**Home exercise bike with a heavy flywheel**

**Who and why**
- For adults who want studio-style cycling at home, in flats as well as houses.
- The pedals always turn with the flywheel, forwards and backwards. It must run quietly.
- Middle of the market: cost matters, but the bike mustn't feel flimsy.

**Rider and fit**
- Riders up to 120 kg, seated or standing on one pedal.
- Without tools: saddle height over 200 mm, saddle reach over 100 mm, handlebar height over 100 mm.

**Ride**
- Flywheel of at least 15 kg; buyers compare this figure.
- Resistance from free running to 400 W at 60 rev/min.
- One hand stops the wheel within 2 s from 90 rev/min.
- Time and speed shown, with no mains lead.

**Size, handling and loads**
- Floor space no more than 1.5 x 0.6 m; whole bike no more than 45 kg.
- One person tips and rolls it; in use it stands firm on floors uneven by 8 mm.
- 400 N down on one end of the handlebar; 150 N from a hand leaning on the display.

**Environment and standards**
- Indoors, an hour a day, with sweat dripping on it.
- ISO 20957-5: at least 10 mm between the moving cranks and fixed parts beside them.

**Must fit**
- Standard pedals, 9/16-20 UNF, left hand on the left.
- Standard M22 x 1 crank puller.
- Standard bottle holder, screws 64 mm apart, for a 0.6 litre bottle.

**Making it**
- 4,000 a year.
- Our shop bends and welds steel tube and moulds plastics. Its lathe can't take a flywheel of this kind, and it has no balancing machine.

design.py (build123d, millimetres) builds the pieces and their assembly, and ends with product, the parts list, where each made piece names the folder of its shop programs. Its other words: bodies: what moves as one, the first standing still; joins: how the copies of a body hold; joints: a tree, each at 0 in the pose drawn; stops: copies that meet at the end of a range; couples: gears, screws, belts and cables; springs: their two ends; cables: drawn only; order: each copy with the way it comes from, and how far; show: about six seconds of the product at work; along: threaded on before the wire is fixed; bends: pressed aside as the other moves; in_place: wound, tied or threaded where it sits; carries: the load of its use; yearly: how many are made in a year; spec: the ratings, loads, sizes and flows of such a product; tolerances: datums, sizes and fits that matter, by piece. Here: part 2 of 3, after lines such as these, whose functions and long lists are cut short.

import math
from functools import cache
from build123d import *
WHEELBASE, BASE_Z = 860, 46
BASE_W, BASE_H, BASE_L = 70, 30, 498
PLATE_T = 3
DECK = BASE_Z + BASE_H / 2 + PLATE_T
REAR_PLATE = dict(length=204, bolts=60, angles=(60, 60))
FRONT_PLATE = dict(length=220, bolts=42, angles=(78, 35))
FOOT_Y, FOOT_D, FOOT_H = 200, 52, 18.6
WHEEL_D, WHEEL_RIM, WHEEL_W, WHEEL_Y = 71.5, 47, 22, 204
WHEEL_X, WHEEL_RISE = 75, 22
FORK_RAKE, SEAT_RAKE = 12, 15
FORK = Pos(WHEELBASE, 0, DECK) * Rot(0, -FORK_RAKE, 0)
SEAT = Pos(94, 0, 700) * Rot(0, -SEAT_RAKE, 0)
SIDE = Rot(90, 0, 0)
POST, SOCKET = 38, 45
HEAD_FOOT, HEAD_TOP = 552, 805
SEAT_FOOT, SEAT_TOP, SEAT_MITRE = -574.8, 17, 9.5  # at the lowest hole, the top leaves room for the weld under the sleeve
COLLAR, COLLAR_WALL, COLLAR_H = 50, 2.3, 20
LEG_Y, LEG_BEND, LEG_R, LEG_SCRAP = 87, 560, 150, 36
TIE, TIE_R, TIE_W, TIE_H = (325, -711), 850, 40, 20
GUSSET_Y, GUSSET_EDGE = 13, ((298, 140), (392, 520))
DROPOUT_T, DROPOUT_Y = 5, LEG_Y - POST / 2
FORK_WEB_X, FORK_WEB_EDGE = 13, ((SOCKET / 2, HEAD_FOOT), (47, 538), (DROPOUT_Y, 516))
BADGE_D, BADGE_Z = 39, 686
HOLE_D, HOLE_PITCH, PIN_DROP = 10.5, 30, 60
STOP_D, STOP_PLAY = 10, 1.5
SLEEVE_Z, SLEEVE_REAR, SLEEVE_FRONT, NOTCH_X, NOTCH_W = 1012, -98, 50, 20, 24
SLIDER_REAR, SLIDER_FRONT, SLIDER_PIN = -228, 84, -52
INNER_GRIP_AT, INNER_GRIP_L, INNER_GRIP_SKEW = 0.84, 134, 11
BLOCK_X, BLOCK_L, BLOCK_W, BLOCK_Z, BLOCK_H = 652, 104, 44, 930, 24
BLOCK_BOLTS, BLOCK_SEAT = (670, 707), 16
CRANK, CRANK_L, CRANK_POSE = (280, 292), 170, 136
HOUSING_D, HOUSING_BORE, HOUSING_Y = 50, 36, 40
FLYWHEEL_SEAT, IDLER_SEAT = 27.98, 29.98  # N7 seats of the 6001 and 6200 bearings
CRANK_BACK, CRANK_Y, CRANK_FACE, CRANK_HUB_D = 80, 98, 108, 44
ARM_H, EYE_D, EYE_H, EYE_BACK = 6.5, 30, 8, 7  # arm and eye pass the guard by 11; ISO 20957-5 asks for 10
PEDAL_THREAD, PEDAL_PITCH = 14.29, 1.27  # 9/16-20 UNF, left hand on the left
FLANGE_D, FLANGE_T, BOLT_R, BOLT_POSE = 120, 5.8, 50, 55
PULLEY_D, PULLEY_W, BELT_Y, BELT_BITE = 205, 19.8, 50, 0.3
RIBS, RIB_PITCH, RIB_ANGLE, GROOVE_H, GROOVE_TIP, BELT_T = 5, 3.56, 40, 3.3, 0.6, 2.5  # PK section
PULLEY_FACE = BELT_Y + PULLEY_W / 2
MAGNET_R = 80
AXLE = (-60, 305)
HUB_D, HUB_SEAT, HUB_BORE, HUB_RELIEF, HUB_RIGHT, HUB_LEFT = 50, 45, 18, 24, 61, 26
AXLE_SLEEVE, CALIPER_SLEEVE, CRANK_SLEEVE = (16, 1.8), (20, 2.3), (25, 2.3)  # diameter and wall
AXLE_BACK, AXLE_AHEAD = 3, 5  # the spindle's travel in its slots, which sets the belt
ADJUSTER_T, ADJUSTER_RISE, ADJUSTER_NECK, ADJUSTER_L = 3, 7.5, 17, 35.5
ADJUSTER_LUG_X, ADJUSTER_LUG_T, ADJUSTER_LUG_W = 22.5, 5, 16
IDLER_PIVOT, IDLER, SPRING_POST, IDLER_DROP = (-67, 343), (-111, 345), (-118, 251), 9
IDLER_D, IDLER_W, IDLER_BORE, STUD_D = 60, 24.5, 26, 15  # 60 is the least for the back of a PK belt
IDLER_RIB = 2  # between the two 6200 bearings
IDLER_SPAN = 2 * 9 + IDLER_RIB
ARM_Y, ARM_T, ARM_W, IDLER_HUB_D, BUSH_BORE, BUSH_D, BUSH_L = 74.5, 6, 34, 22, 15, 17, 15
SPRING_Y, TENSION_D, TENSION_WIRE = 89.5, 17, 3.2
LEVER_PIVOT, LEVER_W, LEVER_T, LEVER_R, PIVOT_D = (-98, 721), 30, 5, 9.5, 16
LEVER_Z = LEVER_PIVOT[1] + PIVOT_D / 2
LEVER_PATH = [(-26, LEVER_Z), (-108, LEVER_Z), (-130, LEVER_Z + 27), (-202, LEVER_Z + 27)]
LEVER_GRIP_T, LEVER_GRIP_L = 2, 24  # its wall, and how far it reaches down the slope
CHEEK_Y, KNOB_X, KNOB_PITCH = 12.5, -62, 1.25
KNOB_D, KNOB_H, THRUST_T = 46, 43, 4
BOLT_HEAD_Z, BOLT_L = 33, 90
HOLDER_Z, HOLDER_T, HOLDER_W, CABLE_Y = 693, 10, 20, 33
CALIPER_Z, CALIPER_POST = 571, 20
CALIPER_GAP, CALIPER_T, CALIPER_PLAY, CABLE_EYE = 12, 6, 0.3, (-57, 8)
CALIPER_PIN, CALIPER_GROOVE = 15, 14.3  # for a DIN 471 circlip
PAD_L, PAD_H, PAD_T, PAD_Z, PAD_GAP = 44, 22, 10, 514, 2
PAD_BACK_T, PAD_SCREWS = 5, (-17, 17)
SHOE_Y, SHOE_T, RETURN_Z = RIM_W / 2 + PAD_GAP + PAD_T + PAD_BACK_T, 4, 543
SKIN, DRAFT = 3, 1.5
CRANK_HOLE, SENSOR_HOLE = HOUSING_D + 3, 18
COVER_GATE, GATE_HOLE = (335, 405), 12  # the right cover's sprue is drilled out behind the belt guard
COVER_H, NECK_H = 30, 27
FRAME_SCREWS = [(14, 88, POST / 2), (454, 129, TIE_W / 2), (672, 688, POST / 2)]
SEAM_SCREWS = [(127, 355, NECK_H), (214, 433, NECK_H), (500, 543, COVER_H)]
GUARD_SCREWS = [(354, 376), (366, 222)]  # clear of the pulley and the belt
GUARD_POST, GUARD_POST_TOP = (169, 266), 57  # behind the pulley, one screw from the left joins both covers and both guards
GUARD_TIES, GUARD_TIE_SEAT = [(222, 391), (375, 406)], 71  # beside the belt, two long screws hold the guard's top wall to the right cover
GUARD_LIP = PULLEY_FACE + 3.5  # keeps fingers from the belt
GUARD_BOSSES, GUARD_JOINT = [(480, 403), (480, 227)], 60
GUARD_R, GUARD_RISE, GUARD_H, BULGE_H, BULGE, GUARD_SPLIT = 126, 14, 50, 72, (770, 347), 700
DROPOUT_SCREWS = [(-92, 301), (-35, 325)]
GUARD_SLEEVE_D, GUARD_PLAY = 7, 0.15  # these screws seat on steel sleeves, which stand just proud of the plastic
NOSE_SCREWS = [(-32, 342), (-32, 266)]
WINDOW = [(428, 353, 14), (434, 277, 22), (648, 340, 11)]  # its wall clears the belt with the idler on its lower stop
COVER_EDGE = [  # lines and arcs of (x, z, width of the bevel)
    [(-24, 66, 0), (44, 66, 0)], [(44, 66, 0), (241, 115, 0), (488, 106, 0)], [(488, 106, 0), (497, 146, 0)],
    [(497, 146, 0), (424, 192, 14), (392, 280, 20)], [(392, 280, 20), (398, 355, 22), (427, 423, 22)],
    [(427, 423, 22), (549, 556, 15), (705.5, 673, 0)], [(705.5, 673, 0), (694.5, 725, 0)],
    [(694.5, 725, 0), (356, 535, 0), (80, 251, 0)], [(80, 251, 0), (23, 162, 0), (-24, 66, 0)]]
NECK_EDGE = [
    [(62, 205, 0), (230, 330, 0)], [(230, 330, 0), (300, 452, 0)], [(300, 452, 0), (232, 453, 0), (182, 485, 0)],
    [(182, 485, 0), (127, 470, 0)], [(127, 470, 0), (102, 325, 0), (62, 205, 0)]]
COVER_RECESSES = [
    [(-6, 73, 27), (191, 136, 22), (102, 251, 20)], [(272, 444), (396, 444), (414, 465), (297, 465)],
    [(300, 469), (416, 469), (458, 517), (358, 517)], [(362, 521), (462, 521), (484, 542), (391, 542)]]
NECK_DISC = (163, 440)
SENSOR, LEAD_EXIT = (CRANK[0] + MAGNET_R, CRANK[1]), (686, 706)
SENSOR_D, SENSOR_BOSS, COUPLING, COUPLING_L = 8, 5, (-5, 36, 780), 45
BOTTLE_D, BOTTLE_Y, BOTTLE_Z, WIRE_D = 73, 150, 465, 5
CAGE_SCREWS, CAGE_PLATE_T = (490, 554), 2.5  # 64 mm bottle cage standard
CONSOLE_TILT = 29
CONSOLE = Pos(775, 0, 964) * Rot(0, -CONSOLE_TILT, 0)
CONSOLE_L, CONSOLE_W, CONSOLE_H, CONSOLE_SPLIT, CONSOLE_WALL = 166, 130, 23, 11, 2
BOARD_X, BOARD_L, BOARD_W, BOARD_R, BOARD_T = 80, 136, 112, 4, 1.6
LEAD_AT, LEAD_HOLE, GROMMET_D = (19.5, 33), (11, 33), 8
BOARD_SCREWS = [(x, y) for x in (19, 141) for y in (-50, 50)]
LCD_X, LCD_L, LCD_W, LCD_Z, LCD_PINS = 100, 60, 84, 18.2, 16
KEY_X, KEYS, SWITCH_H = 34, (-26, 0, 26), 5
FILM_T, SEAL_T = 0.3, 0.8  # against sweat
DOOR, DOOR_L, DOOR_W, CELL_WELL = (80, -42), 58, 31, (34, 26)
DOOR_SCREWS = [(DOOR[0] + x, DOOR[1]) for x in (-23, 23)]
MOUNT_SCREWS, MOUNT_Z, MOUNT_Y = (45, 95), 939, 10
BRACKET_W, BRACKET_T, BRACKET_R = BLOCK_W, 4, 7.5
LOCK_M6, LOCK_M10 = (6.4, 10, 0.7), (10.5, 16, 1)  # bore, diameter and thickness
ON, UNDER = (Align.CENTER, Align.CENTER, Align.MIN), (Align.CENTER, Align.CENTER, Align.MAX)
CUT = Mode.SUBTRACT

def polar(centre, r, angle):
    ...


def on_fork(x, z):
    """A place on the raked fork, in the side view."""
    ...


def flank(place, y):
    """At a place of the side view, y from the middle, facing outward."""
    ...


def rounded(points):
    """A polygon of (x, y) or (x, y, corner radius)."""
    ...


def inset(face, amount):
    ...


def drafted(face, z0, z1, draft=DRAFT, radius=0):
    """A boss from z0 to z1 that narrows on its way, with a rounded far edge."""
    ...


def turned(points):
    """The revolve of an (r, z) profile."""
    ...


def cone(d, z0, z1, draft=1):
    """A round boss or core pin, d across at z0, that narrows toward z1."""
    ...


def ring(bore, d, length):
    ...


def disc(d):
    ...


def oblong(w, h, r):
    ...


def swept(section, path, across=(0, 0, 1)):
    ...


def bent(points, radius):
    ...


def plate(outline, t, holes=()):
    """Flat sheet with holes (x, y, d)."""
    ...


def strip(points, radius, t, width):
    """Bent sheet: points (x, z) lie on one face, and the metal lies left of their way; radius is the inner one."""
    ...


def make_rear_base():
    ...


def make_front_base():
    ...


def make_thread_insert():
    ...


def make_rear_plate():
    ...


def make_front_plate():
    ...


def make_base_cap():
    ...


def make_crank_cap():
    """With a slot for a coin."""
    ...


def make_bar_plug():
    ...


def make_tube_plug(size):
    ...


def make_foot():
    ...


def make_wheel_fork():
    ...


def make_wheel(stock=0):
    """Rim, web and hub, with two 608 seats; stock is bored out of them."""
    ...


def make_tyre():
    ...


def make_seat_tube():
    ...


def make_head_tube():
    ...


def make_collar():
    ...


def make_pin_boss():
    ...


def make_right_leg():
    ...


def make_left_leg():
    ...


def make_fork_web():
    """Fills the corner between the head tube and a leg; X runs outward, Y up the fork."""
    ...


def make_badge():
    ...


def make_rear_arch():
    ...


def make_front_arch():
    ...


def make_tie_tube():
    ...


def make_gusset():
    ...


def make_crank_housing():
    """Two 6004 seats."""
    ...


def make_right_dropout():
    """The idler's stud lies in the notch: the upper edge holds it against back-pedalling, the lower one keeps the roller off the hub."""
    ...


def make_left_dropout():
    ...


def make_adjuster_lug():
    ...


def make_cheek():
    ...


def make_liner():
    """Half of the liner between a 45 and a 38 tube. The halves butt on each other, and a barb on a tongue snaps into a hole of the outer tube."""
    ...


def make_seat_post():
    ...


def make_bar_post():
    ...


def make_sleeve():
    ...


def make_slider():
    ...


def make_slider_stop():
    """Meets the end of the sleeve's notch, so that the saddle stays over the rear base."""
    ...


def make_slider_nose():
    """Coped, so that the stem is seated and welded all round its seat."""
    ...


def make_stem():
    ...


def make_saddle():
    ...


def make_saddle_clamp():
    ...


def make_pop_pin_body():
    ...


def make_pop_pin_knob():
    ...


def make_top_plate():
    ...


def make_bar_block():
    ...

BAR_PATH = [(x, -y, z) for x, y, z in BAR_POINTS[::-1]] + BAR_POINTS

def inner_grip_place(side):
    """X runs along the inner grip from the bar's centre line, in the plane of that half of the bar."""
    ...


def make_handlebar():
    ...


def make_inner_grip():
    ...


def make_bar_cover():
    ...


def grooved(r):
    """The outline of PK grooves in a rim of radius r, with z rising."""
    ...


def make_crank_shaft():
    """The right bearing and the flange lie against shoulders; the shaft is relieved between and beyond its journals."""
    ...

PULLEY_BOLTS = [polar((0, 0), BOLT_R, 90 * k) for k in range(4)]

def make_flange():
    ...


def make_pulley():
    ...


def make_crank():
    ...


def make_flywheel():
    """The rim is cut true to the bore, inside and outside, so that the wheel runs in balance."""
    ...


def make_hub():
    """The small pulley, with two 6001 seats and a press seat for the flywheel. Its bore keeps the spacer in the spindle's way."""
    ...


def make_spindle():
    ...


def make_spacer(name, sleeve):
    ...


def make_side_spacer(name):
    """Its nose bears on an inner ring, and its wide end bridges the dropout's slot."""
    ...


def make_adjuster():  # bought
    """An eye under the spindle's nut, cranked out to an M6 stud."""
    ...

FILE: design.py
def make_belt():
    """Round both pulleys and under the idler."""
    wheels = [(Vector(CRANK), PULLEY_D / 2 - BELT_BITE), (Vector(on_fork(*IDLER)), BELT_BITE - IDLER_D / 2 - BELT_T), (Vector(on_fork(*AXLE)), HUB_D / 2 - BELT_BITE)]
    runs = []
    for (a, ra), (b, rb) in zip(wheels, wheels[1:] + wheels[:1]):
        normal = (b - a).normalized().rotate(Axis.Z, math.degrees(math.acos((ra - rb) / (b - a).length)))
        runs.append((a + normal * ra, b + normal * rb))
    with BuildLine() as path:
        for (a, b), (c, _) in zip(runs, runs[1:] + runs[:1]):
            Line(a, b)
            TangentArc(b, c, tangent=b - a)
    ribs = [(max(x, -2.3), z + 0.364 * (max(x, -2.3) - x) * (1 if k % 4 > 1 else -1)) for k, (x, z) in enumerate(grooved(0))]
    section = rounded([*ribs, (BELT_T, ribs[-1][1]), (BELT_T, ribs[0][1])])
    start, way = runs[0][0], (runs[0][1] - runs[0][0]).normalized()
    with BuildPart() as belt:
        sweep(Plane(start, x_dir=way.rotate(Axis.Z, 90), z_dir=way) * section, path.wire())
    return belt.part


def make_idler_arm():
    with BuildSketch() as outline:
        SlotCenterPoint((Vector(IDLER_PIVOT) + Vector(IDLER)) / 2, IDLER, ARM_W)
    return plate(outline.face(), ARM_T, [(*IDLER_PIVOT, IDLER_HUB_D + 0.2), (*IDLER, 10.2)])


def make_idler_hub():
    return ring(BUSH_D, IDLER_HUB_D, BUSH_L)


SLEEVE_FLANGE = ARM_Y - DROPOUT_Y - DROPOUT_T - 0.1
SLEEVE_L, SLEEVE_FIT = SLEEVE_FLANGE + BUSH_L + 0.3, BUSH_BORE - 0.06


def make_idler_sleeve():
    """Clamped to the dropout; the arm's bush turns on it."""
    return turned([(5.1, 0), (IDLER_HUB_D / 2, 0), (IDLER_HUB_D / 2, SLEEVE_FLANGE), (SLEEVE_FIT / 2, SLEEVE_FLANGE), (SLEEVE_FIT / 2, SLEEVE_L), (5.1, SLEEVE_L)])


def make_idler_roller():
    """A 6200 bearing is pressed in from each side; the rib between them holds the roller both ways."""
    r, w = IDLER_D / 2, IDLER_W / 2
    half = [(IDLER_BORE / 2, IDLER_RIB / 2), (IDLER_SEAT / 2, IDLER_RIB / 2), (IDLER_SEAT / 2, w), (r - 0.5, w), (r, w - 0.5)]
    return turned([*half, *[(x, -z) for x, z in half[::-1]]])


def make_idler_stud():
    """Carries two 6200 bearings and a circlip; the spring hooks into its neck."""
    low, high, r = BELT_Y - IDLER_SPAN / 2, BELT_Y + IDLER_SPAN / 2, 4.99
    return turned([(0, low - 3.5), (4.5, low - 3.5), (r, low - 3), (r, low - 1.1), (4.8, low - 1.1), (4.8, low), (r, low), (r, high), (STUD_D / 2, high), (STUD_D / 2, ARM_Y), (5, ARM_Y),
                   (5, SPRING_Y - 1.5), (4, SPRING_Y - 1.5), (4, SPRING_Y + 1.5), (5, SPRING_Y + 1.5), (5, SPRING_Y + 3.5), (4.5, SPRING_Y + 4), (0, SPRING_Y + 4)])


HOOK = 4 + TENSION_WIRE / 2
TENSION_WAY = (Vector(IDLER) - Vector(SPRING_POST)).normalized()
TENSION_ENDS = [on_fork(p.X, p.Y) for p in (Vector(SPRING_POST) - TENSION_WAY * HOOK, Vector(IDLER) + TENSION_WAY * HOOK)]


def make_tension_spring():
    length = math.dist(*TENSION_ENDS)
    with BuildPart() as spring:
        add(ring(TENSION_D - 2 * TENSION_WIRE, TENSION_D, length))
        for z, d in ((HOOK, 8), (length - HOOK, 10)):
            with Locations((0, 0, z)):
                Cylinder(d / 2, 2 * TENSION_D, rotation=(90, 0, 0), mode=CUT)
        with Locations(Pos(0, TENSION_WIRE, HOOK) * Rot(-90, 0, 0)):
            Cylinder(7.2, TENSION_D, align=ON, mode=CUT)
    return spring.part


# Brake

def make_lever():
    with BuildPart() as lever:
        add(strip(LEVER_PATH[::-1], LEVER_R, LEVER_T, LEVER_W))
        with BuildSketch(Plane.XY.offset(LEVER_Z - 1)):
            add(rounded([(0, -LEVER_W), (0, LEVER_W), (-150, LEVER_W), (-150, LEVER_W / 2), (LEVER_PATH[-1][0], LEVER_W / 2, 14), (LEVER_PATH[-1][0], -LEVER_W / 2, 14), (-150, -LEVER_W / 2), (-150, -LEVER_W)]))
            with Locations((KNOB_X, 0)):
                Circle(5.25, mode=CUT)
        extrude(amount=50, mode=Mode.INTERSECT)
    return lever.part


def make_lever_grip():  # bought
    (x0, z0), (x1, z1), (tip, _) = LEVER_PATH[1:]
    slope, w, h = math.atan2(z1 - z0, x0 - x1), LEVER_W / 2 + LEVER_GRIP_T, LEVER_T / 2 + LEVER_GRIP_T
    knee = Vector(x1 + LEVER_T / 2 * math.tan(slope / 2), 0, z1 + LEVER_T / 2)
    path = bent([(tip + LEVER_W / 2, 0, knee.Z), knee, knee + Vector(math.cos(slope), 0, -math.sin(slope)) * LEVER_GRIP_L], LEVER_R + LEVER_T / 2)
    with BuildPart() as grip:
        add(swept(oblong(2 * w, 2 * h, 3), path, (0, 1, 0)))
        with Locations(path @ 0):
            add(turned([(0, -h), (w, -h, 3), (w, h, 3), (0, h)]).split(Plane.YZ, Keep.BOTTOM))
        add(make_lever(), mode=CUT)
    return grip.part


def make_pivot_tube():
    return ring(8.2, PIVOT_D, 2 * CHEEK_Y - 0.6)


def knob_flutes():
    return [at * Pos(0, 0, 28) * Rot(0, 3, 0) * cone(22.4, -16, 16) for at in PolarLocations(KNOB_D / 2 + 9, 8)]


def make_knob():
    """A fluted skirt round a boss that is moulded over the bolt."""
    r, skirt, flutes, bolt = KNOB_D / 2, 14, knob_flutes(), make_knob_bolt()
    boss = [(0, 0), (9.1, 0), (9.4, BOLT_HEAD_Z - 5), (11.4, BOLT_HEAD_Z - 1), (11.6, KNOB_H - 3.4)]
    with BuildPart() as knob:
        add(turned([*boss, (r - 4.6, KNOB_H - 4.2), (r - 4.3, skirt), (r - 1.7, skirt, 0.5), (r, KNOB_H - 5), (r - 0.2, KNOB_H - 2.5, 1.5), (r / 2, KNOB_H - 0.5, 40), (2.5, KNOB_H), (0, KNOB_H)]))
        add([*flutes, bolt], mode=CUT)
    return knob.part


def make_cable_holder():
    return plate(Face.make_rect(HOLDER_W, 2 * CABLE_Y + 14), HOLDER_T, [(0, 0, 10), (0, -CABLE_Y, 3), (0, CABLE_Y, 3)])


def make_caliper_post():
    """Welded into both walls of the head tube; z runs back from the tube."""
    seat = -SOCKET / 2 - AXLE[0] - CALIPER_GAP / 2 - CALIPER_T
    end, r, front = seat + CALIPER_GAP + 2 * CALIPER_T + CALIPER_PLAY, CALIPER_PIN / 2, -SOCKET - 2
    return turned([(0, front), (CALIPER_POST / 2 - 1, front), (CALIPER_POST / 2, front + 1), (CALIPER_POST / 2, seat), (r, seat), (r, end), (CALIPER_GROOVE / 2, end),
                   (CALIPER_GROOVE / 2, end + 1.1), (r, end + 1.1), (r, end + 3.5), (r - 0.5, end + 4), (0, end + 4)])


def make_caliper_arm():
    y, low, tip = SHOE_Y + SHOE_T, PAD_Z - PAD_H / 2 - CALIPER_Z, CABLE_EYE[0] - 9
    outline = rounded([(tip, 0, 6), (-14, -17, 15), (12, -21, 10), (y, -36, 5), (y, low), (y + 13, low, 5), (y + 16, -30, 15), (15, 18, 17), (tip, 16, 6)])
    return plate(outline, CALIPER_T, [(0, 0, CALIPER_PIN + 0.25), (*CABLE_EYE, 5.3)])


def make_shoe():
    x, z, ear = PAD_L / 2, PAD_H / 2, RETURN_Z - PAD_Z
    return plate(rounded([(-x, -z, 2), (x, -z, 2), (x, z, 2), (5.5, z, 2), (5.5, ear + 7, 3), (-5.5, ear + 7, 3), (-5.5, z, 2), (-x, z, 2)]), SHOE_T, [(0, ear, 4), *[(x, 0, 4.5) for x in PAD_SCREWS]])


def make_pad_back():
    """Carries the felt, and comes off the shoe with it."""
    return plate(Face.make_rect(PAD_L, PAD_H), PAD_BACK_T, [(x, 0, 4) for x in PAD_SCREWS])


def make_brake_pad():
    return plate(oblong(PAD_L, PAD_H, 3), PAD_T)


def make_return_spring():
    return ring(6, 8, 2 * SHOE_Y)


# Covers; z runs outward from the middle of the bike. k is the depth under the outer skin.

def cover_section(edge, amount, bevel, z):
    """The outline moved inward by amount, and by that share of its bevel."""
    points = [p for run in edge for p in run[:-1]]
    moved = {}
    for a, b, c in zip(points[-1:] + points, points, points[1:] + points[:1]):
        n1, n2 = [(Vector(q[:2]) - Vector(p[:2])).normalized().rotate(Axis.Z, 90) for p, q in ((a, b), (b, c))]
        moved[b] = Vector(*b[:2], z) + (n1 + n2) / (1 + n1.dot(n2)) * (amount + bevel * b[2])
    with BuildLine() as outline:
        for run in edge:
            (Line if len(run) == 2 else ThreePointArc)(*[moved[p] for p in run])
    return Face(outline.wire())


def cover_body(k):
    with BuildPart() as body:
        for edge, h in ((COVER_EDGE, COVER_H), (NECK_EDGE, NECK_H)):
            levels = ((0, 0, 0), (0.4, 0, 16 - k / 2), (1.1, 0.7, h - 4 - 0.6 * k), (5 - 0.6 * k, 1, h - k))
            loft([cover_section(edge, k + amount, bevel, z) for amount, bevel, z in levels], ruled=True)
        for points in COVER_RECESSES:
            add(drafted(inset(rounded(points), -1.3 - 0.45 * k), COVER_H + 1 - k, COVER_H - 3 - k, 52), mode=CUT)
    return body.part


def cover_openings():
    """Where the tubes pass the walls."""
    top = (SEAT * Pos(0, 0, -232)).position
    places = [((4.5, DECK + 4), 0, 48, 12, POST), ((492, 122.5), -FORK_RAKE, 20, TIE_H + 2.5, TIE_W),
              ((699, 699), 21, 20, POST + 3, POST), ((top.X, top.Z), SEAT_RAKE, SOCKET + 2.5, 24, SOCKET)]
    return [Pos(*at) * Rot(0, 0, angle) * drafted(oblong(w, h, 0.5), -1, wide / 2 + 0.6, 1) for at, angle, w, h, wide in places]


def well(top, floor, d=11):
    """The recess over a screw's head."""
    return cone(d + 2 * abs(top - floor) * math.tan(math.radians(1)), top, floor)


def cover_wells(right):
    """(x, z, foot of the boss)."""
    return FRAME_SCREWS + [(x, z, 0) for x, z, *_ in (SEAM_SCREWS if right else [GUARD_POST])]

def cover_half(right):
    """As moulded: the hole in which the gate lies is cut afterwards."""
    with BuildPart() as bosses:
        for x, z, foot in cover_wells(right):
            with Locations((x, z)):
                add(cone(16.6, COVER_H, foot))
        with Locations(*(GUARD_SCREWS + GUARD_TIES if right else [p[:2] for p in SEAM_SCREWS])):
            add(cone(10 if right else 10.4, COVER_H, 19.5 if right else 0))
    with BuildPart() as cover:
        add(cover_body(0))
        add(cover_body(SKIN).cut(bosses.part), mode=CUT)
        add(cover_openings(), mode=CUT)
        for x, z, foot in cover_wells(right):
            with Locations((x, z)):
                add([well(COVER_H + 1, foot + SKIN), cone(5.4, foot + SKIN, foot - 1)], mode=CUT)
        add([Pos(*p) * cone(3.9, COVER_H + 1, 19, 0.5) for p in GUARD_SCREWS + GUARD_TIES] if right else [Pos(x, z) * cone(4, -1, h - 2, 0.5) for x, z, h in SEAM_SCREWS], mode=CUT)
        if right:
            with Locations(GUARD_POST):
                add(cone(10.4, COVER_H, 0))
                add(cone(6, COVER_H + 1, -1, 0.5), mode=CUT)
        with Locations(NECK_DISC):
            add(cone(52, NECK_H + 1, NECK_H - 0.8, 45), mode=CUT)
        for place, d in [(CRANK, CRANK_HOLE), (SENSOR, SENSOR_HOLE)] if right else [(LEAD_EXIT, GROMMET_D)]:
            with Locations(place):
                add(cone(d, COVER_H + 1, COVER_H - 2 * SKIN), mode=CUT)
    return cover.part


def make_right_cover():
    with BuildPart() as cover:
        add(cover_half(True))
        with Locations(COVER_GATE):
            Hole(GATE_HOLE / 2)
    return cover.part


def make_left_cover():  # mirrors the right one
    with BuildPart() as cover:
        add(cover_half(False))
        with Locations(CRANK):
            Hole(CRANK_HOLE / 2)
    return mirror(cover.part, Plane.XY)


def guard_outline(k):
    r = GUARD_R - k
    low = polar(CRANK, r, 270 + GUARD_RISE)
    with BuildSketch() as outline:
        with BuildLine():
            CenterArc(CRANK, r, 90, 90)
            CenterArc(CRANK, r, 180, 90 + GUARD_RISE)
            top = [(CRANK[0], CRANK[1] + r), (640, CRANK[1] + r), polar((640, CRANK[1] + r), 190, -4.5)]
            FilletPolyline(*top, radius=1500 - k)
            Polyline(top[-1], polar(low, 540, GUARD_RISE), low)
        make_face()
    return outline.face()


def guard_body(k):
    face = COVER_H + GUARD_H - k
    dish = [(0, -6), (76, -6), (89, -4), (92, -1), (101, -1), (104, -3.5), (112, -3.5), (116.5, 1), (0, 1)]
    with BuildPart() as bulge:
        add(drafted(guard_outline(k), COVER_H, COVER_H + BULGE_H - k, radius=7 - k))
        with Locations(BULGE):
            add(turned([(0, face - 8), (163 - k / 2, face - 8), (109 - k / 2, face + BULGE_H - GUARD_H + 3), (0, face + BULGE_H - GUARD_H + 3)]), mode=Mode.INTERSECT)
    with BuildPart() as body:
        add([drafted(guard_outline(k), COVER_H, face, radius=7 - k), bulge.part])
        with Locations((*CRANK, face)):
            add(turned(dish), mode=CUT)
        window = inset(rounded(WINDOW), -k)
        add(drafted(window, face, COVER_H - 1, 1), mode=CUT)
        loft([Pos(0, 0, face + z) * inset(window, -wide) for z, wide in ((-10, -1), (-3, 17), (1, 22))], ruled=True, mode=CUT)
    return body.part


GUARD_END = Plane(SIDE.inverse() * FORK * Pos(-POST / 2 - 0.5, -COVER_H, 0) * Rot(0, 0, -0.7) * Rot(0, -90, 0))
GUARD_WELLS = [on_fork(*p) for p in DROPOUT_SCREWS]


def guard_tie():
    """A slim post beside the belt, wider round the screw's head."""
    floor, top = GUARD_TIE_SEAT - SKIN, COVER_H + GUARD_H - 2
    return turned([(0, COVER_H + SKIN), (4.8, COVER_H + SKIN), (5.4, floor), (8.5, floor), (8.7, top), (0, top)])


def make_outer_guard():
    seat, top = DROPOUT_Y + DROPOUT_T, COVER_H + BULGE_H
    with BuildPart() as guard:
        add(guard_body(0))
        add(guard_body(SKIN).cut(Pos(*GUARD_POST) * cone(9.8, COVER_H + GUARD_H - 2, GUARD_POST_TOP, 0.5), *[Pos(*p) * guard_tie() for p in GUARD_TIES]), mode=CUT)
        with Locations(*GUARD_TIES):
            add([well(COVER_H + GUARD_H + 1, GUARD_TIE_SEAT, 10.4), cone(5.8, GUARD_TIE_SEAT + 1, COVER_H + SKIN - 1, 0.5)], mode=CUT)
        with Locations(GUARD_POST):
            add(cone(4, GUARD_POST_TOP - 1, COVER_H + GUARD_H - 5.5, 0.5), mode=CUT)
        with Locations(*GUARD_WELLS):
            add(cone(17, top - 1, seat))
            add([well(top + 1, seat + SKIN - GUARD_PLAY), cone(GUARD_SLEEVE_D + 0.4, seat + SKIN, seat - 1)], mode=CUT)
        with Locations(*GUARD_BOSSES):
            add(cone(9.8, COVER_H + GUARD_H - 2.5, GUARD_JOINT))
            add(cone(4, GUARD_JOINT - 1, COVER_H + GUARD_H - 2.2, 0.5), mode=CUT)
        with Locations(CRANK):
            add(cone(157, COVER_H + GUARD_H - 8, GUARD_LIP))
            add(cone(152.4, top, GUARD_LIP - 1), mode=CUT)
        split(bisect_by=GUARD_END)
    return guard.part


def make_inner_guard():
    """The sensor screws into its boss from the left."""
    with BuildPart() as guard:
        with BuildSketch(Plane.XY.offset(COVER_H)):
            add(guard_outline(SKIN + 0.4))
            add(inset(rounded(WINDOW), -SKIN), mode=CUT)
            with Locations((GUARD_SPLIT, 0)):
                Rectangle(200, 600, align=(Align.MIN, Align.MIN), mode=CUT)
            for (x, z), d in [(CRANK, CRANK_HOLE), *[(p, 5.4) for p in GUARD_SCREWS + GUARD_TIES]]:
                with Locations((x, z)):
                    Circle(d / 2, mode=CUT)
        extrude(amount=SKIN)
        with Locations(SENSOR):
            add(cone(2 * SENSOR_D, COVER_H, COVER_H - SENSOR_BOSS))
            Hole(SENSOR_D / 2)
        with Locations(*GUARD_BOSSES):
            add(cone(16.6, COVER_H + 1, GUARD_JOINT))
            add([well(COVER_H - 1, GUARD_JOINT - SKIN, 10.4), cone(5.4, GUARD_JOINT - SKIN, GUARD_JOINT + 1)], mode=CUT)
        with Locations(GUARD_POST):
            add(cone(10.4, COVER_H + 1, GUARD_POST_TOP))
            add(cone(6, COVER_H - 1, GUARD_POST_TOP + 1, 0.5), mode=CUT)
    return guard.part


def nose_body(k):
    corners = [(-POST / 2 + 1, 241), (15, 262, 30), (15, 335, 30), (-POST / 2 + 1, 353), (-60, 353), (-60, 241)]
    return drafted(inset(rounded([(*on_fork(*p[:2]), *p[2:]) for p in corners]), k), DROPOUT_Y - 0.5, COVER_H + k, 1)


NOSE_START = Plane(SIDE.inverse() * FORK * Pos(-POST / 2, -COVER_H, 0) * Rot(0, 0, 0.7) * Rot(0, 90, 0))


def make_front_cover():
    """Closes the guard round the hub, inside the right leg."""
    top = DROPOUT_Y
    with BuildPart() as back:
        with BuildSketch(Plane.XY.offset(COVER_H)):
            add(guard_outline(SKIN + 0.4))
            add(rounded([(GUARD_SPLIT + 1, 250), on_fork(-POST / 2 + 1, 200), on_fork(-POST / 2 + 1, 380), (GUARD_SPLIT + 1, 430)]), mode=Mode.INTERSECT)
            with Locations(Vector(on_fork(*AXLE)) + Vector(AXLE_AHEAD - 30, 0)):
                SlotOverall(60 + HUB_D + 6, HUB_D + 6, mode=CUT)
        extrude(amount=SKIN)
        split(bisect_by=NOSE_START, keep=Keep.BOTTOM)
    with BuildPart() as cover:
        add(nose_body(0))
        add(nose_body(SKIN), mode=CUT)
        split(bisect_by=NOSE_START)
        add(back.part)
        with Locations(*[on_fork(*p) for p in NOSE_SCREWS]):
            add(cone(10.4, COVER_H + 1, top))
            add(cone(4, top + 1, COVER_H + SKIN, 0.5), mode=CUT)
    return cover.part


# Bottle

def make_bottle():
    r = BOTTLE_D / 2
    return turned([(0, 0), (r, 0, 7), (r, 160, 16), (15, 172, 3), (15, 180), (17, 180), (17, 184), (13, 184), (13, 171), (r - 1, 159, 15), (r - 1, 1, 6), (0, 1)])


def make_bottle_cap():
    with BuildPart() as cap:
        add(turned([(0, 172), (13, 172), (13, 184), (18, 184), (18, 190, 2), (9, 196), (0, 196)]))
        with BuildSketch(Plane.YZ):
            add(rounded([(-17, 190), (17, 190), (10, 225, 8), (-10, 225, 8)]))
            with Locations((0, 208)):
                Ellipse(6.5, 10, mode=CUT)
        extrude(amount=5, both=True)
    return cap.part


CAGE_BACK = BOTTLE_Y - LEG_Y - POST / 2 - 1 - CAGE_PLATE_T - WIRE_D / 2
CAGE_HALF = [(9.5, CAGE_BACK, 100), (9.5, CAGE_BACK, -WIRE_D / 2), (18, -35.2, -WIRE_D / 2), (27, -29.2, 94)]
CAGE_POINTS, CAGE_R = [*CAGE_HALF, (0, -47.5, 94), *[(-x, y, z) for x, y, z in CAGE_HALF[::-1]]], 8


def make_cage_wire():
    return swept(disc(WIRE_D), bent(CAGE_POINTS, CAGE_R), None)


def make_cage_plate():
    span = CAGE_SCREWS[1] - CAGE_SCREWS[0]
    return plate(oblong(26, span + 20, 6), CAGE_PLATE_T, [(0, -span / 2, 5.5), (0, span / 2, 5.5)])


# Console

def console_body(k, top):
    outline = Pos(CONSOLE_L / 2, 0) * oblong(CONSOLE_L - 2 * k, CONSOLE_W - 2 * k, 14 - k)
    return drafted(outline, CONSOLE_SPLIT, CONSOLE_H - k if top else k, 3, (6 if top else 3) - k)


def make_console_base():
    with BuildPart() as base:
        add(console_body(0, False))
        add(console_body(CONSOLE_WALL, False), mode=CUT)
        with Locations((CONSOLE_L / 2, 0, CONSOLE_SPLIT)):  # the seal's room
            Box(CONSOLE_L + 2, CONSOLE_W + 2, SEAL_T, align=UNDER, mode=CUT)
        with Locations(*BOARD_SCREWS):
            add(cone(10, 1, CONSOLE_SPLIT))
            add([well(-1, CONSOLE_SPLIT - 2, 6), cone(3.3, 8, CONSOLE_SPLIT + 1)], mode=CUT)
        with Locations(*[(x, 0) for x in MOUNT_SCREWS]):
            add(cone(9, 1, CONSOLE_SPLIT))
            add(cone(3.4, -1, CONSOLE_SPLIT + 1, 0.5), mode=CUT)
        with Locations(LEAD_HOLE):
            add(cone(12, 1, SKIN))
            add(cone(GROMMET_D, -1, SKIN + 1), mode=CUT)  # for the sensor's lead
        with Locations(DOOR):  # the cell's hatch
            add(drafted(oblong(DOOR_L + 4.5, DOOR_W + 4.5, 5), 1, 2 * CONSOLE_WALL))
            add([drafted(oblong(DOOR_L + 0.5, DOOR_W + 0.5, 3.2), 0, CONSOLE_WALL), drafted(oblong(*CELL_WELL, 3), 0, 2 * CONSOLE_WALL)], mode=CUT)
        with Locations(*DOOR_SCREWS):
            add(cone(8.2, CONSOLE_WALL, 8))
            add(cone(4, CONSOLE_WALL, 8, 0.5), mode=CUT)
    return base.part


def make_battery_door():
    with BuildPart() as door:
        with Locations(DOOR):
            add(drafted(oblong(DOOR_L, DOOR_W, 3), CONSOLE_WALL, 0))
        with Locations(*DOOR_SCREWS):
            add(cone(3.4, 0, CONSOLE_WALL), mode=CUT)
    return door.part


def make_console_top():
    with BuildPart() as top:
        add(console_body(0, True))
        add(console_body(CONSOLE_WALL, True), mode=CUT)
        with Locations(*BOARD_SCREWS):
            add(cone(6.6, CONSOLE_H - 1, CONSOLE_SPLIT + BOARD_T))
            add(cone(2.3, CONSOLE_SPLIT, CONSOLE_H - 1.6, 0.5), mode=CUT)
        with Locations((LCD_X, 0)):
            add(drafted(oblong(LCD_L + 14, LCD_W + 14, 6), CONSOLE_H + 0.1, CONSOLE_H - 0.5, 30), mode=CUT)
            add(drafted(oblong(LCD_L - 6, LCD_W - 4, 2), CONSOLE_H + 1, CONSOLE_H - 3, 3), mode=CUT)
        with Locations(*[(KEY_X, y) for y in KEYS]):
            add(drafted(oblong(13, 19, 4), CONSOLE_H + 1, CONSOLE_H - 3), mode=CUT)
    return top.part


def make_window_film():  # bought
    return plate(oblong(LCD_L + 12, LCD_W + 12, 5), FILM_T)


def make_console_seal():  # bought
    """Drawn as the rims of both shells squeeze it."""
    return plate(oblong(CONSOLE_L - 0.4, CONSOLE_W - 0.4, 13.8) - oblong(CONSOLE_L - 3.8, CONSOLE_W - 3.8, 12.1), SEAL_T)


KEYPAD_H = CONSOLE_H - CONSOLE_WALL - CONSOLE_SPLIT - BOARD_T - SEAL_T


def keypad_room(k):
    return drafted(oblong(24 - 2 * k, 82 - 2 * k, 4 - k), 0, KEYPAD_H - k)


def make_keypad():
    with BuildPart() as pad:
        add(keypad_room(0))
        add(keypad_room(1.2), mode=CUT)
        with Locations(*[(0, y) for y in KEYS]):
            add(drafted(oblong(12, 18, 3.5), KEYPAD_H, KEYPAD_H + SEAL_T + 3, 2, 0.8))
            add(cone(4, KEYPAD_H - 1, SWITCH_H + 0.3))
    return pad.part


def make_keypad_seal():  # bought
    """Lies round all the keys, drawn as the shell squeezes it."""
    return plate(oblong(23, 81, 3.5) - oblong(17, 75, 2), SEAL_T)


def make_board():
    return plate(oblong(BOARD_L, BOARD_W, BOARD_R), BOARD_T, [(x - BOARD_X, y, 3.2) for x, y in BOARD_SCREWS] + [(x - BOARD_X, y, 1) for x, y in LCD_PADS])


LCD_PADS = [(LCD_X + way * (LCD_L / 2 + 1), (k - 3.5) * 2.54) for way in (-1, 1) for k in range(LCD_PINS // 2)]


def make_lcd():
    with BuildPart() as lcd:
        with Locations((LCD_X, 0, LCD_Z)):
            Box(LCD_L + 2, LCD_W, 2.8, align=ON)
        with Locations(*[(x, y, LCD_Z + 1) for x, y in LCD_PADS]):
            Cylinder(0.45, LCD_Z + 2 - CONSOLE_SPLIT, align=UNDER)
    return lcd.part


def console_point(x, z=0):
    p = (CONSOLE * Pos(x, 0, z)).position
    return (p.X, p.Z)


BRACKET_X = BLOCK_X + BLOCK_L
BRACKET_PATH = [console_point(108), (BRACKET_X, CONSOLE.position.Z - (CONSOLE.position.X - BRACKET_X) * math.tan(math.radians(CONSOLE_TILT))), (BRACKET_X, BLOCK_Z)]


def make_console_bracket():
    with BuildPart() as bracket:
        add(strip(BRACKET_PATH, BRACKET_R, BRACKET_T, BRACKET_W))
        with Locations(*[Pos(BRACKET_X, y, MOUNT_Z) * Rot(0, 90, 0) for y in (-MOUNT_Y, MOUNT_Y)]):
            Cylinder(3.3, 3 * BRACKET_T, mode=CUT)
        with Locations(*[CONSOLE * Pos(x, 0, 0) for x in MOUNT_SCREWS]):
            Cylinder(2.3, 3 * BRACKET_T, mode=CUT)
    return bracket.part


# Pedals, as bought; z runs outward from the crank

def make_pedal_axle():
    with BuildPart() as axle:
        add(turned([(0, -13), (PEDAL_THREAD / 2, -13), (PEDAL_THREAD / 2, 0), (9, 0), (9, 10), (5, 10), (5, 94), (7, 94), (7, 98), (0, 98)]))
        with Locations((-12.5, 0, 5.5), (12.5, 0, 5.5)):
            Box(10, 20, 7, mode=CUT)
    return axle.part


PEDAL_MID, PEDAL_W, STRAP_X = 56, 91, 8
TOE_PATH = [(36, 2), (108, 2), (113, 50), (60, 78), (-4, 104)]


def make_pedal():
    with BuildPart() as toe:
        with BuildSketch(Plane.XY.offset(PEDAL_MID)):
            trace(bent(TOE_PATH, 24), 3)
        extrude(amount=34, both=True)
        with BuildSketch(Plane.XZ), Locations((0, PEDAL_MID)):
            add(rounded([(-6, -14, 4), (75, -30, 30), (120, -33), (120, 33), (75, 30, 30), (-6, 14, 4)]))
            with Locations((62, 0), (105, 0)):
                SlotOverall(34, 20, mode=CUT)
        extrude(amount=-110, both=True, mode=Mode.INTERSECT)
        with Locations((0, 0, PEDAL_MID - 32), (0, 0, PEDAL_MID + 29)):
            add(plate(rounded([(-6, 90, 2), (-10, 78, 2), (78, 40, 10), (88, 14, 6), (70, 1), (98, 1, 3), (111, 14, 10), (110, 46, 10), (76, 60, 20)]), 3))
    with BuildPart() as pedal:
        with BuildSketch(Plane.XZ), Locations((0, PEDAL_MID)):
            RectangleRounded(78, PEDAL_W, 9)
            with Locations((-22, 0), (22, 0)):
                RectangleRounded(24, PEDAL_W - 14, 4, mode=CUT)
        extrude(amount=12, both=True)
        add(toe.part)
        add(turned([(0, 0), (5.05, 0), (5.05, 93.9), (7.2, 93.9), (7.2, 99), (0, 99)]), mode=CUT)
    return pedal.part


def make_strap():
    w = PEDAL_W / 2 + 0.75
    with BuildPart() as strap:
        with BuildSketch(Plane.YZ.offset(STRAP_X)), Locations((0, PEDAL_MID)):
            loop = rounded([(-12.75, -w), (55, -w, 60), (106, -24, 18), (106, 24, 18), (55, w, 60), (-12.75, w)])
            add(inset(loop, -0.75))
            add(inset(loop, 0.75), mode=CUT)
            add(rounded([(-12, w), (-30, w + 14), (-29, w + 15.2), (-11, w + 1)]))
        extrude(amount=7, both=True)
        with Locations((STRAP_X, 4, PEDAL_MID + w)):
            Box(22, 30, 6, align=ON)
    return strap.part


# Standard parts

def make_screw(d, length, head, height):
    """Button or pan head, with a socket."""
    with BuildPart() as screw:
        add(turned([(0, -length), (0.4 * d, -length), (d / 2, 0.6 - length), (d / 2, 0), (head / 2, 0), (head / 2, 0.2 * height), (0.4 * head, 0.75 * height, height), (0.22 * head, height), (0, height)]))
        with BuildSketch(Plane.XY.offset(height)):
            RegularPolygon(0.3 * d, 6, major_radius=False)
        extrude(amount=-0.6 * height, mode=CUT)
    return screw.part


def make_nut(d, flats, height, flange=0, dome=0):
    with BuildPart() as nut:
        with BuildSketch():
            RegularPolygon(flats / 2, 6, major_radius=False)
        extrude(amount=height)
        if flange:
            Cylinder(flange / 2, 0.17 * height, align=ON)
        if dome:
            add(turned([(0, height), (0.475 * flats, height), (0.475 * flats, dome, 0.47 * flats), (0, dome)]))
        Cylinder(d / 2, 1.2 * d if dome else height, align=ON, mode=CUT)
    return nut.part


def make_knob_bolt():
    with BuildPart() as bolt:
        with BuildSketch(Plane.XY.offset(BOLT_HEAD_Z)):
            RegularPolygon(8, 6, major_radius=False)
        extrude(amount=6.4)
        with Locations((0, 0, BOLT_HEAD_Z)):
            Cylinder(5, BOLT_L, align=UNDER)
    return bolt.part


def make_bearing(bore, d, width):
    """Inner and outer ring."""
    race = bore + 0.32 * (d - bore)
    return ring(bore, race, width), ring(race + 0.1, d, width)


def make_circlip(groove, t):
    with BuildPart() as clip:
        with BuildSketch():
            with Locations((0, 0.4)):
                Circle(groove / 2 + 2)
            Circle(groove / 2, mode=CUT)
            Rectangle(0.2 * groove, groove, align=(Align.CENTER, Align.MAX), mode=CUT)
        extrude(amount=t)
    return clip.part


def make_sleeve_bolt():
    return turned([(0, 3), (5, 3, 2), (7, 0.8), (7, 0), (4, 0), (4, -2 * CHEEK_Y - 2 * PLATE_T), (3, -2 * CHEEK_Y - 2 * PLATE_T), (3, -12), (0, -12)])


def make_rivet_nut():
    return turned([(2.8, 1), (5, 1), (5, 0), (3.45, 0), (3.45, -12), (2.5, -12), (2.5, -6.5), (2.8, -6.5)])


def make_grommet():
    r = GROMMET_D / 2
    return turned([(1.15, -1.5), (r + 1.5, -1.5), (r + 1.5, 0), (r, 0), (r, SKIN), (r + 0.8, SKIN), (r - 0.5, SKIN + 2), (1.15, SKIN + 2)])


def make_sensor():
    return turned([(0, -12), (SENSOR_D / 2, -12), (SENSOR_D / 2, 7), (0, 7)])


def make_lead_coupling():
    """A jack plug in its in-line socket."""
    return turned([(0, 0), (2, 0), (3.5, 8), (3.5, 18), (4, 18), (4, COUPLING_L - 8), (2, COUPLING_L), (0, COUPLING_L)])


# Places
SIDES = (-1, 1)
WHEEL_AT = (WHEELBASE + WHEEL_X, BASE_Z + WHEEL_RISE)
AXLE_AT = on_fork(*AXLE)
AT_CRANK, AT_AXLE = flank(CRANK, -1) * Pos(0, 0, -1), flank(AXLE_AT, -1) * Pos(0, 0, -1)
AT_PULLEY = AT_CRANK * Rot(0, 0, BOLT_POSE)
ARMS = [AT_CRANK * Rot(0, 0, CRANK_POSE), AT_CRANK * Rot(0, 0, CRANK_POSE) * Rot(0, 180, 0)]
PEDAL_AT = [polar(CRANK, CRANK_L, CRANK_POSE + turn) for turn in (0, 180)]
PEDALS = [Pos(x, side * (CRANK_Y + EYE_H), z) * SIDE for (x, z), side in zip(PEDAL_AT, SIDES)]
SOCKETS = [SEAT * Pos(0, 0, SEAT_TOP), FORK * Pos(0, 0, HEAD_TOP), Pos(SLEEVE_REAR, 0, SLEEVE_Z) * Rot(0, -90, 0) * Rot(0, 0, 180)]
PINS = [socket * Pos(0, 0, -drop) * Rot(0, 90, 0) for socket, drop in zip(SOCKETS, (PIN_DROP, PIN_DROP, SLIDER_PIN - SLEEVE_REAR))]
FEET = [Pos(x, side * FOOT_Y, 0) for x in (0, WHEELBASE) for side in SIDES]

BASE_BOLTS = [Pos(x, side * saddle["bolts"], 0) for x, saddle in ((0, REAR_PLATE), (WHEELBASE, FRONT_PLATE)) for side in SIDES]
WHEELS = [Pos(WHEEL_AT[0], side * WHEEL_Y, WHEEL_AT[1]) * SIDE for side in SIDES]
PIVOTS = [*WHEELS, FORK * Pos(LEVER_PIVOT[0], 0, LEVER_PIVOT[1]) * SIDE]
FLIPS = [Rot(0, 0, 0), Rot(0, 180, 0)]
AT_KNOB = FORK * Pos(KNOB_X, 0, LEVER_Z + LEVER_T)
AT_CALIPER = FORK * Pos(-SOCKET / 2, 0, CALIPER_Z) * Rot(0, -90, 0)
JAWS = [FORK * Pos(AXLE[0], 0, 0) * Rot(0, 0, turn) for turn in (0, 180)]
SHOES = [jaw * Pos(0, SHOE_Y, PAD_Z) * Rot(90, 180, 0) for jaw in JAWS]
EYES = [jaw * Pos(CALIPER_GAP / 2, CABLE_EYE[0], CALIPER_Z + CABLE_EYE[1]) * Rot(0, -90, 0) for jaw in JAWS]

NIPPLES = [FORK * Pos(KNOB_X, side * CABLE_Y, HOLDER_Z + HOLDER_T) for side in SIDES]
AT_BOTTLE = FORK * Pos(0, -BOTTLE_Y, BOTTLE_Z)
CAGE_HOLES = [FORK * flank((0, z), -LEG_Y - POST / 2) for z in CAGE_SCREWS]
BAR_ENDS = [Location(Plane(Vector(end), z_dir=Vector(end) - Vector(knee))) for end, knee in ((BAR_PATH[0], BAR_PATH[1]), (BAR_PATH[-1], BAR_PATH[-2]))]
BAR_ENDS += [inner_grip_place(side) * Pos(INNER_GRIP_L, 0, 0) * Rot(0, 90, 0) for side in SIDES]
AT_SPRING = FORK * SIDE * Location(Plane(Vector(*SPRING_POST, SPRING_Y) - TENSION_WAY * HOOK, x_dir=TENSION_WAY.rotate(Axis.Z, 90), z_dir=TENSION_WAY))
AT_IDLER_PIVOT = FORK * SIDE * Pos(*IDLER_PIVOT)
IDLER_BEARINGS = [FORK * SIDE * Pos(*IDLER, BELT_Y + z) for z in (IDLER_RIB / 2, -IDLER_SPAN / 2)]
ADJUSTERS = [FORK * flank(AXLE, side * (DROPOUT_Y + DROPOUT_T)) for side in SIDES]
NUT_FACE = DROPOUT_Y + DROPOUT_T + ADJUSTER_T
AT_COUPLING = FORK * Pos(COUPLING)
BOLT_SEAT = BLOCK_Z + BLOCK_SEAT + 2
BRACKET_HOLES = [Pos(BRACKET_X + BRACKET_T, y, MOUNT_Z) * Rot(0, 90, 0) for y in (-MOUNT_Y, MOUNT_Y)]


def up(z):
    return Pos(0, 0, z)


if __name__ == "__main__":
    insert, base_cap, foot, wheel_fork, wheel = make_thread_insert(), make_base_cap(), make_foot(), make_wheel_fork(), make_wheel()
    collar, boss, gusset, cheek, liner = make_collar(), make_pin_boss(), make_gusset(), make_cheek(), make_liner()
    pin_body, pin_knob, inner_grip, crank = make_pop_pin_body(), make_pop_pin_knob(), make_inner_grip(), make_crank()
    jaw, shoe, pad, pedal_axle, pedal, strap = make_caliper_arm(), make_shoe(), make_brake_pad(), make_pedal_axle(), make_pedal(), make_strap()
    b6004, b6001, b6200, b608 = make_bearing(20, 42, 12), make_bearing(12, 28, 8), make_bearing(10, 30, 9), make_bearing(8, 22, 7)
    m10x30, m10x20, m6x12, m5x16 = make_screw(10, 30, 17.5, 5.5), make_screw(10, 20, 17.5, 5.5), make_screw(6, 12, 10.5, 3.3), make_screw(5, 16, 9.5, 3.7)
    m5x10, m4x25, st48, st42, st29 = make_screw(5, 10, 9.5, 3.7), make_screw(4, 25, 8, 3.1), make_screw(4.8, 16, 9.1, 4), make_screw(4.2, 13, 8, 3.4), make_screw(2.9, 9.5, 5.5, 2.4)
    washer, shim, foot_nut, crank_nut = ring(10.5, 20, 2), ring(8, 12, 1.5), make_nut(10, 16, 8.4), make_nut(10, 14, 8, 19.5)
    crank_cap, bar_plug = make_crank_cap(), make_bar_plug()
    sleeve_bolt, rivet_nut, fork_web, adjuster, adjuster_lug = make_sleeve_bolt(), make_rivet_nut(), make_fork_web(), make_adjuster(), make_adjuster_lug()
    assembly = Compound(children=[
        Pos(0, 0, BASE_Z) * make_rear_base(),  # Rear base-1
        Pos(WHEELBASE, 0, BASE_Z) * make_front_base(),  # Front base-1
        *[at * up(BASE_Z - BASE_H / 2) * insert for at in FEET + BASE_BOLTS],  # Thread insert
        *[flank((x, BASE_Z), side * BASE_L / 2) * base_cap for x in (0, WHEELBASE) for side in SIDES],  # Base cap
        *[at * foot for at in FEET],  # Foot
        *[at * up(FOOT_H) * foot_nut for at in FEET],  # Foot nut
        *[Pos(WHEELBASE + BASE_W / 2, side * WHEEL_Y, BASE_Z) * wheel_fork for side in SIDES],  # Wheel fork
        *[at * wheel for at in WHEELS],  # Wheel
        *[at * make_tyre() for at in WHEELS],  # Tyre
        *[at * flip * up(WHEEL_W / 2 - 7) * b608[0] for at in WHEELS for flip in FLIPS],  # Wheel bearing inner
        *[at * flip * up(WHEEL_W / 2 - 7) * b608[1] for at in WHEELS for flip in FLIPS],  # Wheel bearing outer
        *[at * up(7 - WHEEL_W / 2) * ring(8.1, 12, WHEEL_W - 14) for at in WHEELS],  # Wheel spacer
        *[at * flip * up(WHEEL_W / 2) * shim for at in WHEELS for flip in FLIPS],  # Wheel shim
        *[at * FLIPS[1] * up(CHEEK_Y + PLATE_T) * sleeve_bolt for at in PIVOTS],  # Sleeve bolt
        *[at * up(CHEEK_Y + PLATE_T) * ring(*LOCK_M6) for at in PIVOTS],  # Pivot lock washer
        *[at * up(CHEEK_Y + PLATE_T + LOCK_M6[2]) * m6x12 for at in PIVOTS],  # Pivot screw
        Pos(0, 0, DECK - PLATE_T) * make_rear_plate(),  # Rear plate-1
        Pos(WHEELBASE, 0, DECK - PLATE_T) * make_front_plate(),  # Front plate-1
        *[at * up(DECK) * washer for at in BASE_BOLTS],  # Base washer
        *[at * up(DECK + 2) * m10x30 for at in BASE_BOLTS],  # Base screw
        SIDE * make_rear_arch(),  # Rear arch-1
        SIDE * make_front_arch(),  # Front arch-1
        SIDE * make_tie_tube(),  # Tie tube-1
        SEAT * make_seat_tube(),  # Seat tube-1
        FORK * make_head_tube(),  # Head tube-1
        FORK * make_right_leg(),  # Right leg-1
        FORK * make_left_leg(),  # Left leg-1
        *[FORK * Pos(FORK_WEB_X + PLATE_T * (side < 0), 0, 0) * Rot(0, 0, 90 * side) * SIDE * fork_web for side in SIDES],  # Fork web
        FORK * Pos(SOCKET / 2, 0, BADGE_Z) * Rot(0, 90, 0) * make_badge(),  # Badge-1
        *[SIDE * up(z) * gusset for z in (GUSSET_Y, -GUSSET_Y - PLATE_T)],  # Gusset
        AT_CRANK * make_crank_housing(),  # Crank housing-1
        FORK * SIDE * up(DROPOUT_Y) * make_right_dropout(),  # Right dropout-1
        FORK * SIDE * up(-DROPOUT_Y - DROPOUT_T) * make_left_dropout(),  # Left dropout-1
        *[at * Pos(ADJUSTER_LUG_X, 0, 0) * adjuster_lug for at in ADJUSTERS],  # Adjuster lug
        *[FORK * SIDE * up(z) * cheek for z in (CHEEK_Y, -CHEEK_Y - PLATE_T)],  # Cheek
        *[at * Pos((COLLAR - SOCKET) / 2 - COLLAR_WALL, 0, -COLLAR_H) * collar for at in SOCKETS[:2]],  # Collar
        *[at * up(SOCKET / 2) * boss for at in PINS[:2]],  # Pin boss
        PINS[2] * up(SOCKET / 2) * boss,  # Sleeve boss-1
        *[at * Rot(0, 0, turn) * Rot(0, -90, 0) * liner for at in SOCKETS for turn in (180, 0)],  # Liner
        *[at * pin_body for at in PINS],  # Pop pin body
        *[at * pin_knob for at in PINS],  # Pop pin knob
        FORK * up(HEAD_FOOT) * FLIPS[1] * make_tube_plug(SOCKET),  # Head plug-1
        SEAT * make_seat_post(),  # Seat post-1
        up(SLEEVE_Z) * make_sleeve(),  # Sleeve-1
        up(SLEEVE_Z) * make_slider(),  # Slider-1
        Pos(SLIDER_FRONT, 0, SLEEVE_Z) * make_slider_nose(),  # Slider nose-1
        Pos(NOTCH_X - NOTCH_W / 2 + STOP_PLAY + STOP_D / 2, 0, SLEEVE_Z + POST / 2) * make_slider_stop(),  # Slider stop-1
        Pos(SLIDER_REAR, 0, SLEEVE_Z) * Rot(0, -90, 0) * make_tube_plug(POST),  # Slider plug-1
        make_stem(),  # Stem-1
        make_saddle(),  # Saddle-1
        make_saddle_clamp(),  # Saddle clamp-1
        FORK * make_bar_post(),  # Bar post-1
        Pos(BLOCK_X, 0, BLOCK_Z) * make_top_plate(),  # Top plate-1
        Pos(BLOCK_X, 0, BLOCK_Z) * make_bar_block(),  # Bar block-1
        *[Pos(x, 0, BOLT_SEAT) * washer for x in BLOCK_BOLTS],  # Bar washer
        *[Pos(x, 0, BOLT_SEAT + 2) * m10x30 for x in BLOCK_BOLTS],  # Bar screw
        make_handlebar(),  # Handlebar-1
        *[inner_grip_place(side) * inner_grip for side in SIDES],  # Inner grip
        make_bar_cover(),  # Bar cover-1
        *[at * bar_plug for at in BAR_ENDS],  # Bar plug
        *[AT_CRANK * flip * up(HOUSING_Y - 12) * b6004[0] for flip in FLIPS],  # Crank bearing inner
        *[AT_CRANK * flip * up(HOUSING_Y - 12) * b6004[1] for flip in FLIPS],  # Crank bearing outer
        AT_CRANK * up(12 - HOUSING_Y) * make_spacer("Crank spacer", CRANK_SLEEVE),  # Crank spacer-1
        AT_CRANK * FLIPS[1] * up(HOUSING_Y + 0.05) * make_circlip(19, 1.2),  # Crank circlip-1
        ARMS[0] * make_crank_shaft(),  # Crank shaft-1
        AT_PULLEY * up(PULLEY_FACE) * make_flange(),  # Flange-1
        AT_PULLEY * make_pulley(),  # Pulley-1
        *[AT_PULLEY * Pos(*p, PULLEY_FACE + FLANGE_T) * ring(*LOCK_M10) for p in PULLEY_BOLTS],  # Pulley lock washer
        *[AT_PULLEY * Pos(*p, PULLEY_FACE + FLANGE_T + LOCK_M10[2]) * m10x20 for p in PULLEY_BOLTS],  # Pulley screw
        AT_PULLEY * Pos(*polar((0, 0), MAGNET_R, 45), PULLEY_FACE - PULLEY_W) * turned([(0, 0), (5, 0), (5, 3), (0, 3)]),  # Magnet-1
        ARMS[0] * up(CRANK_Y) * crank,  # Right crank-1
        ARMS[1] * up(CRANK_Y) * crank,  # Left crank-1
        *[at * up(CRANK_Y) * crank_nut for at in ARMS],  # Crank nut
        *[at * up(CRANK_FACE) * crank_cap for at in ARMS],  # Crank cap
        PEDALS[0] * pedal_axle,  # Right pedal axle-1
        PEDALS[0] * pedal,  # Right pedal-1
        PEDALS[0] * strap,  # Right strap-1
        PEDALS[1] * mirror(pedal_axle, Plane.XY),  # Left pedal axle-1
        PEDALS[1] * mirror(pedal, Plane.XY),  # Left pedal-1
        PEDALS[1] * mirror(strap, Plane.XY),  # Left strap-1
        AT_AXLE * make_flywheel(),  # Flywheel-1
        AT_AXLE * make_hub(),  # Hub-1
        *[AT_AXLE * up(z) * b6001[0] for z in (HUB_RIGHT - 8, -HUB_LEFT)],  # Hub bearing inner
        *[AT_AXLE * up(z) * b6001[1] for z in (HUB_RIGHT - 8, -HUB_LEFT)],  # Hub bearing outer
        AT_AXLE * make_spindle(),  # Spindle-1
        AT_AXLE * up(8 - HUB_LEFT) * make_spacer("Hub spacer", AXLE_SLEEVE),  # Hub spacer-1
        AT_AXLE * FLIPS[1] * up(HUB_LEFT) * make_side_spacer("Left spacer"),  # Left spacer-1
        AT_AXLE * up(HUB_RIGHT) * make_side_spacer("Right spacer"),  # Right spacer-1
        *[at * adjuster for at in ADJUSTERS],  # Adjuster
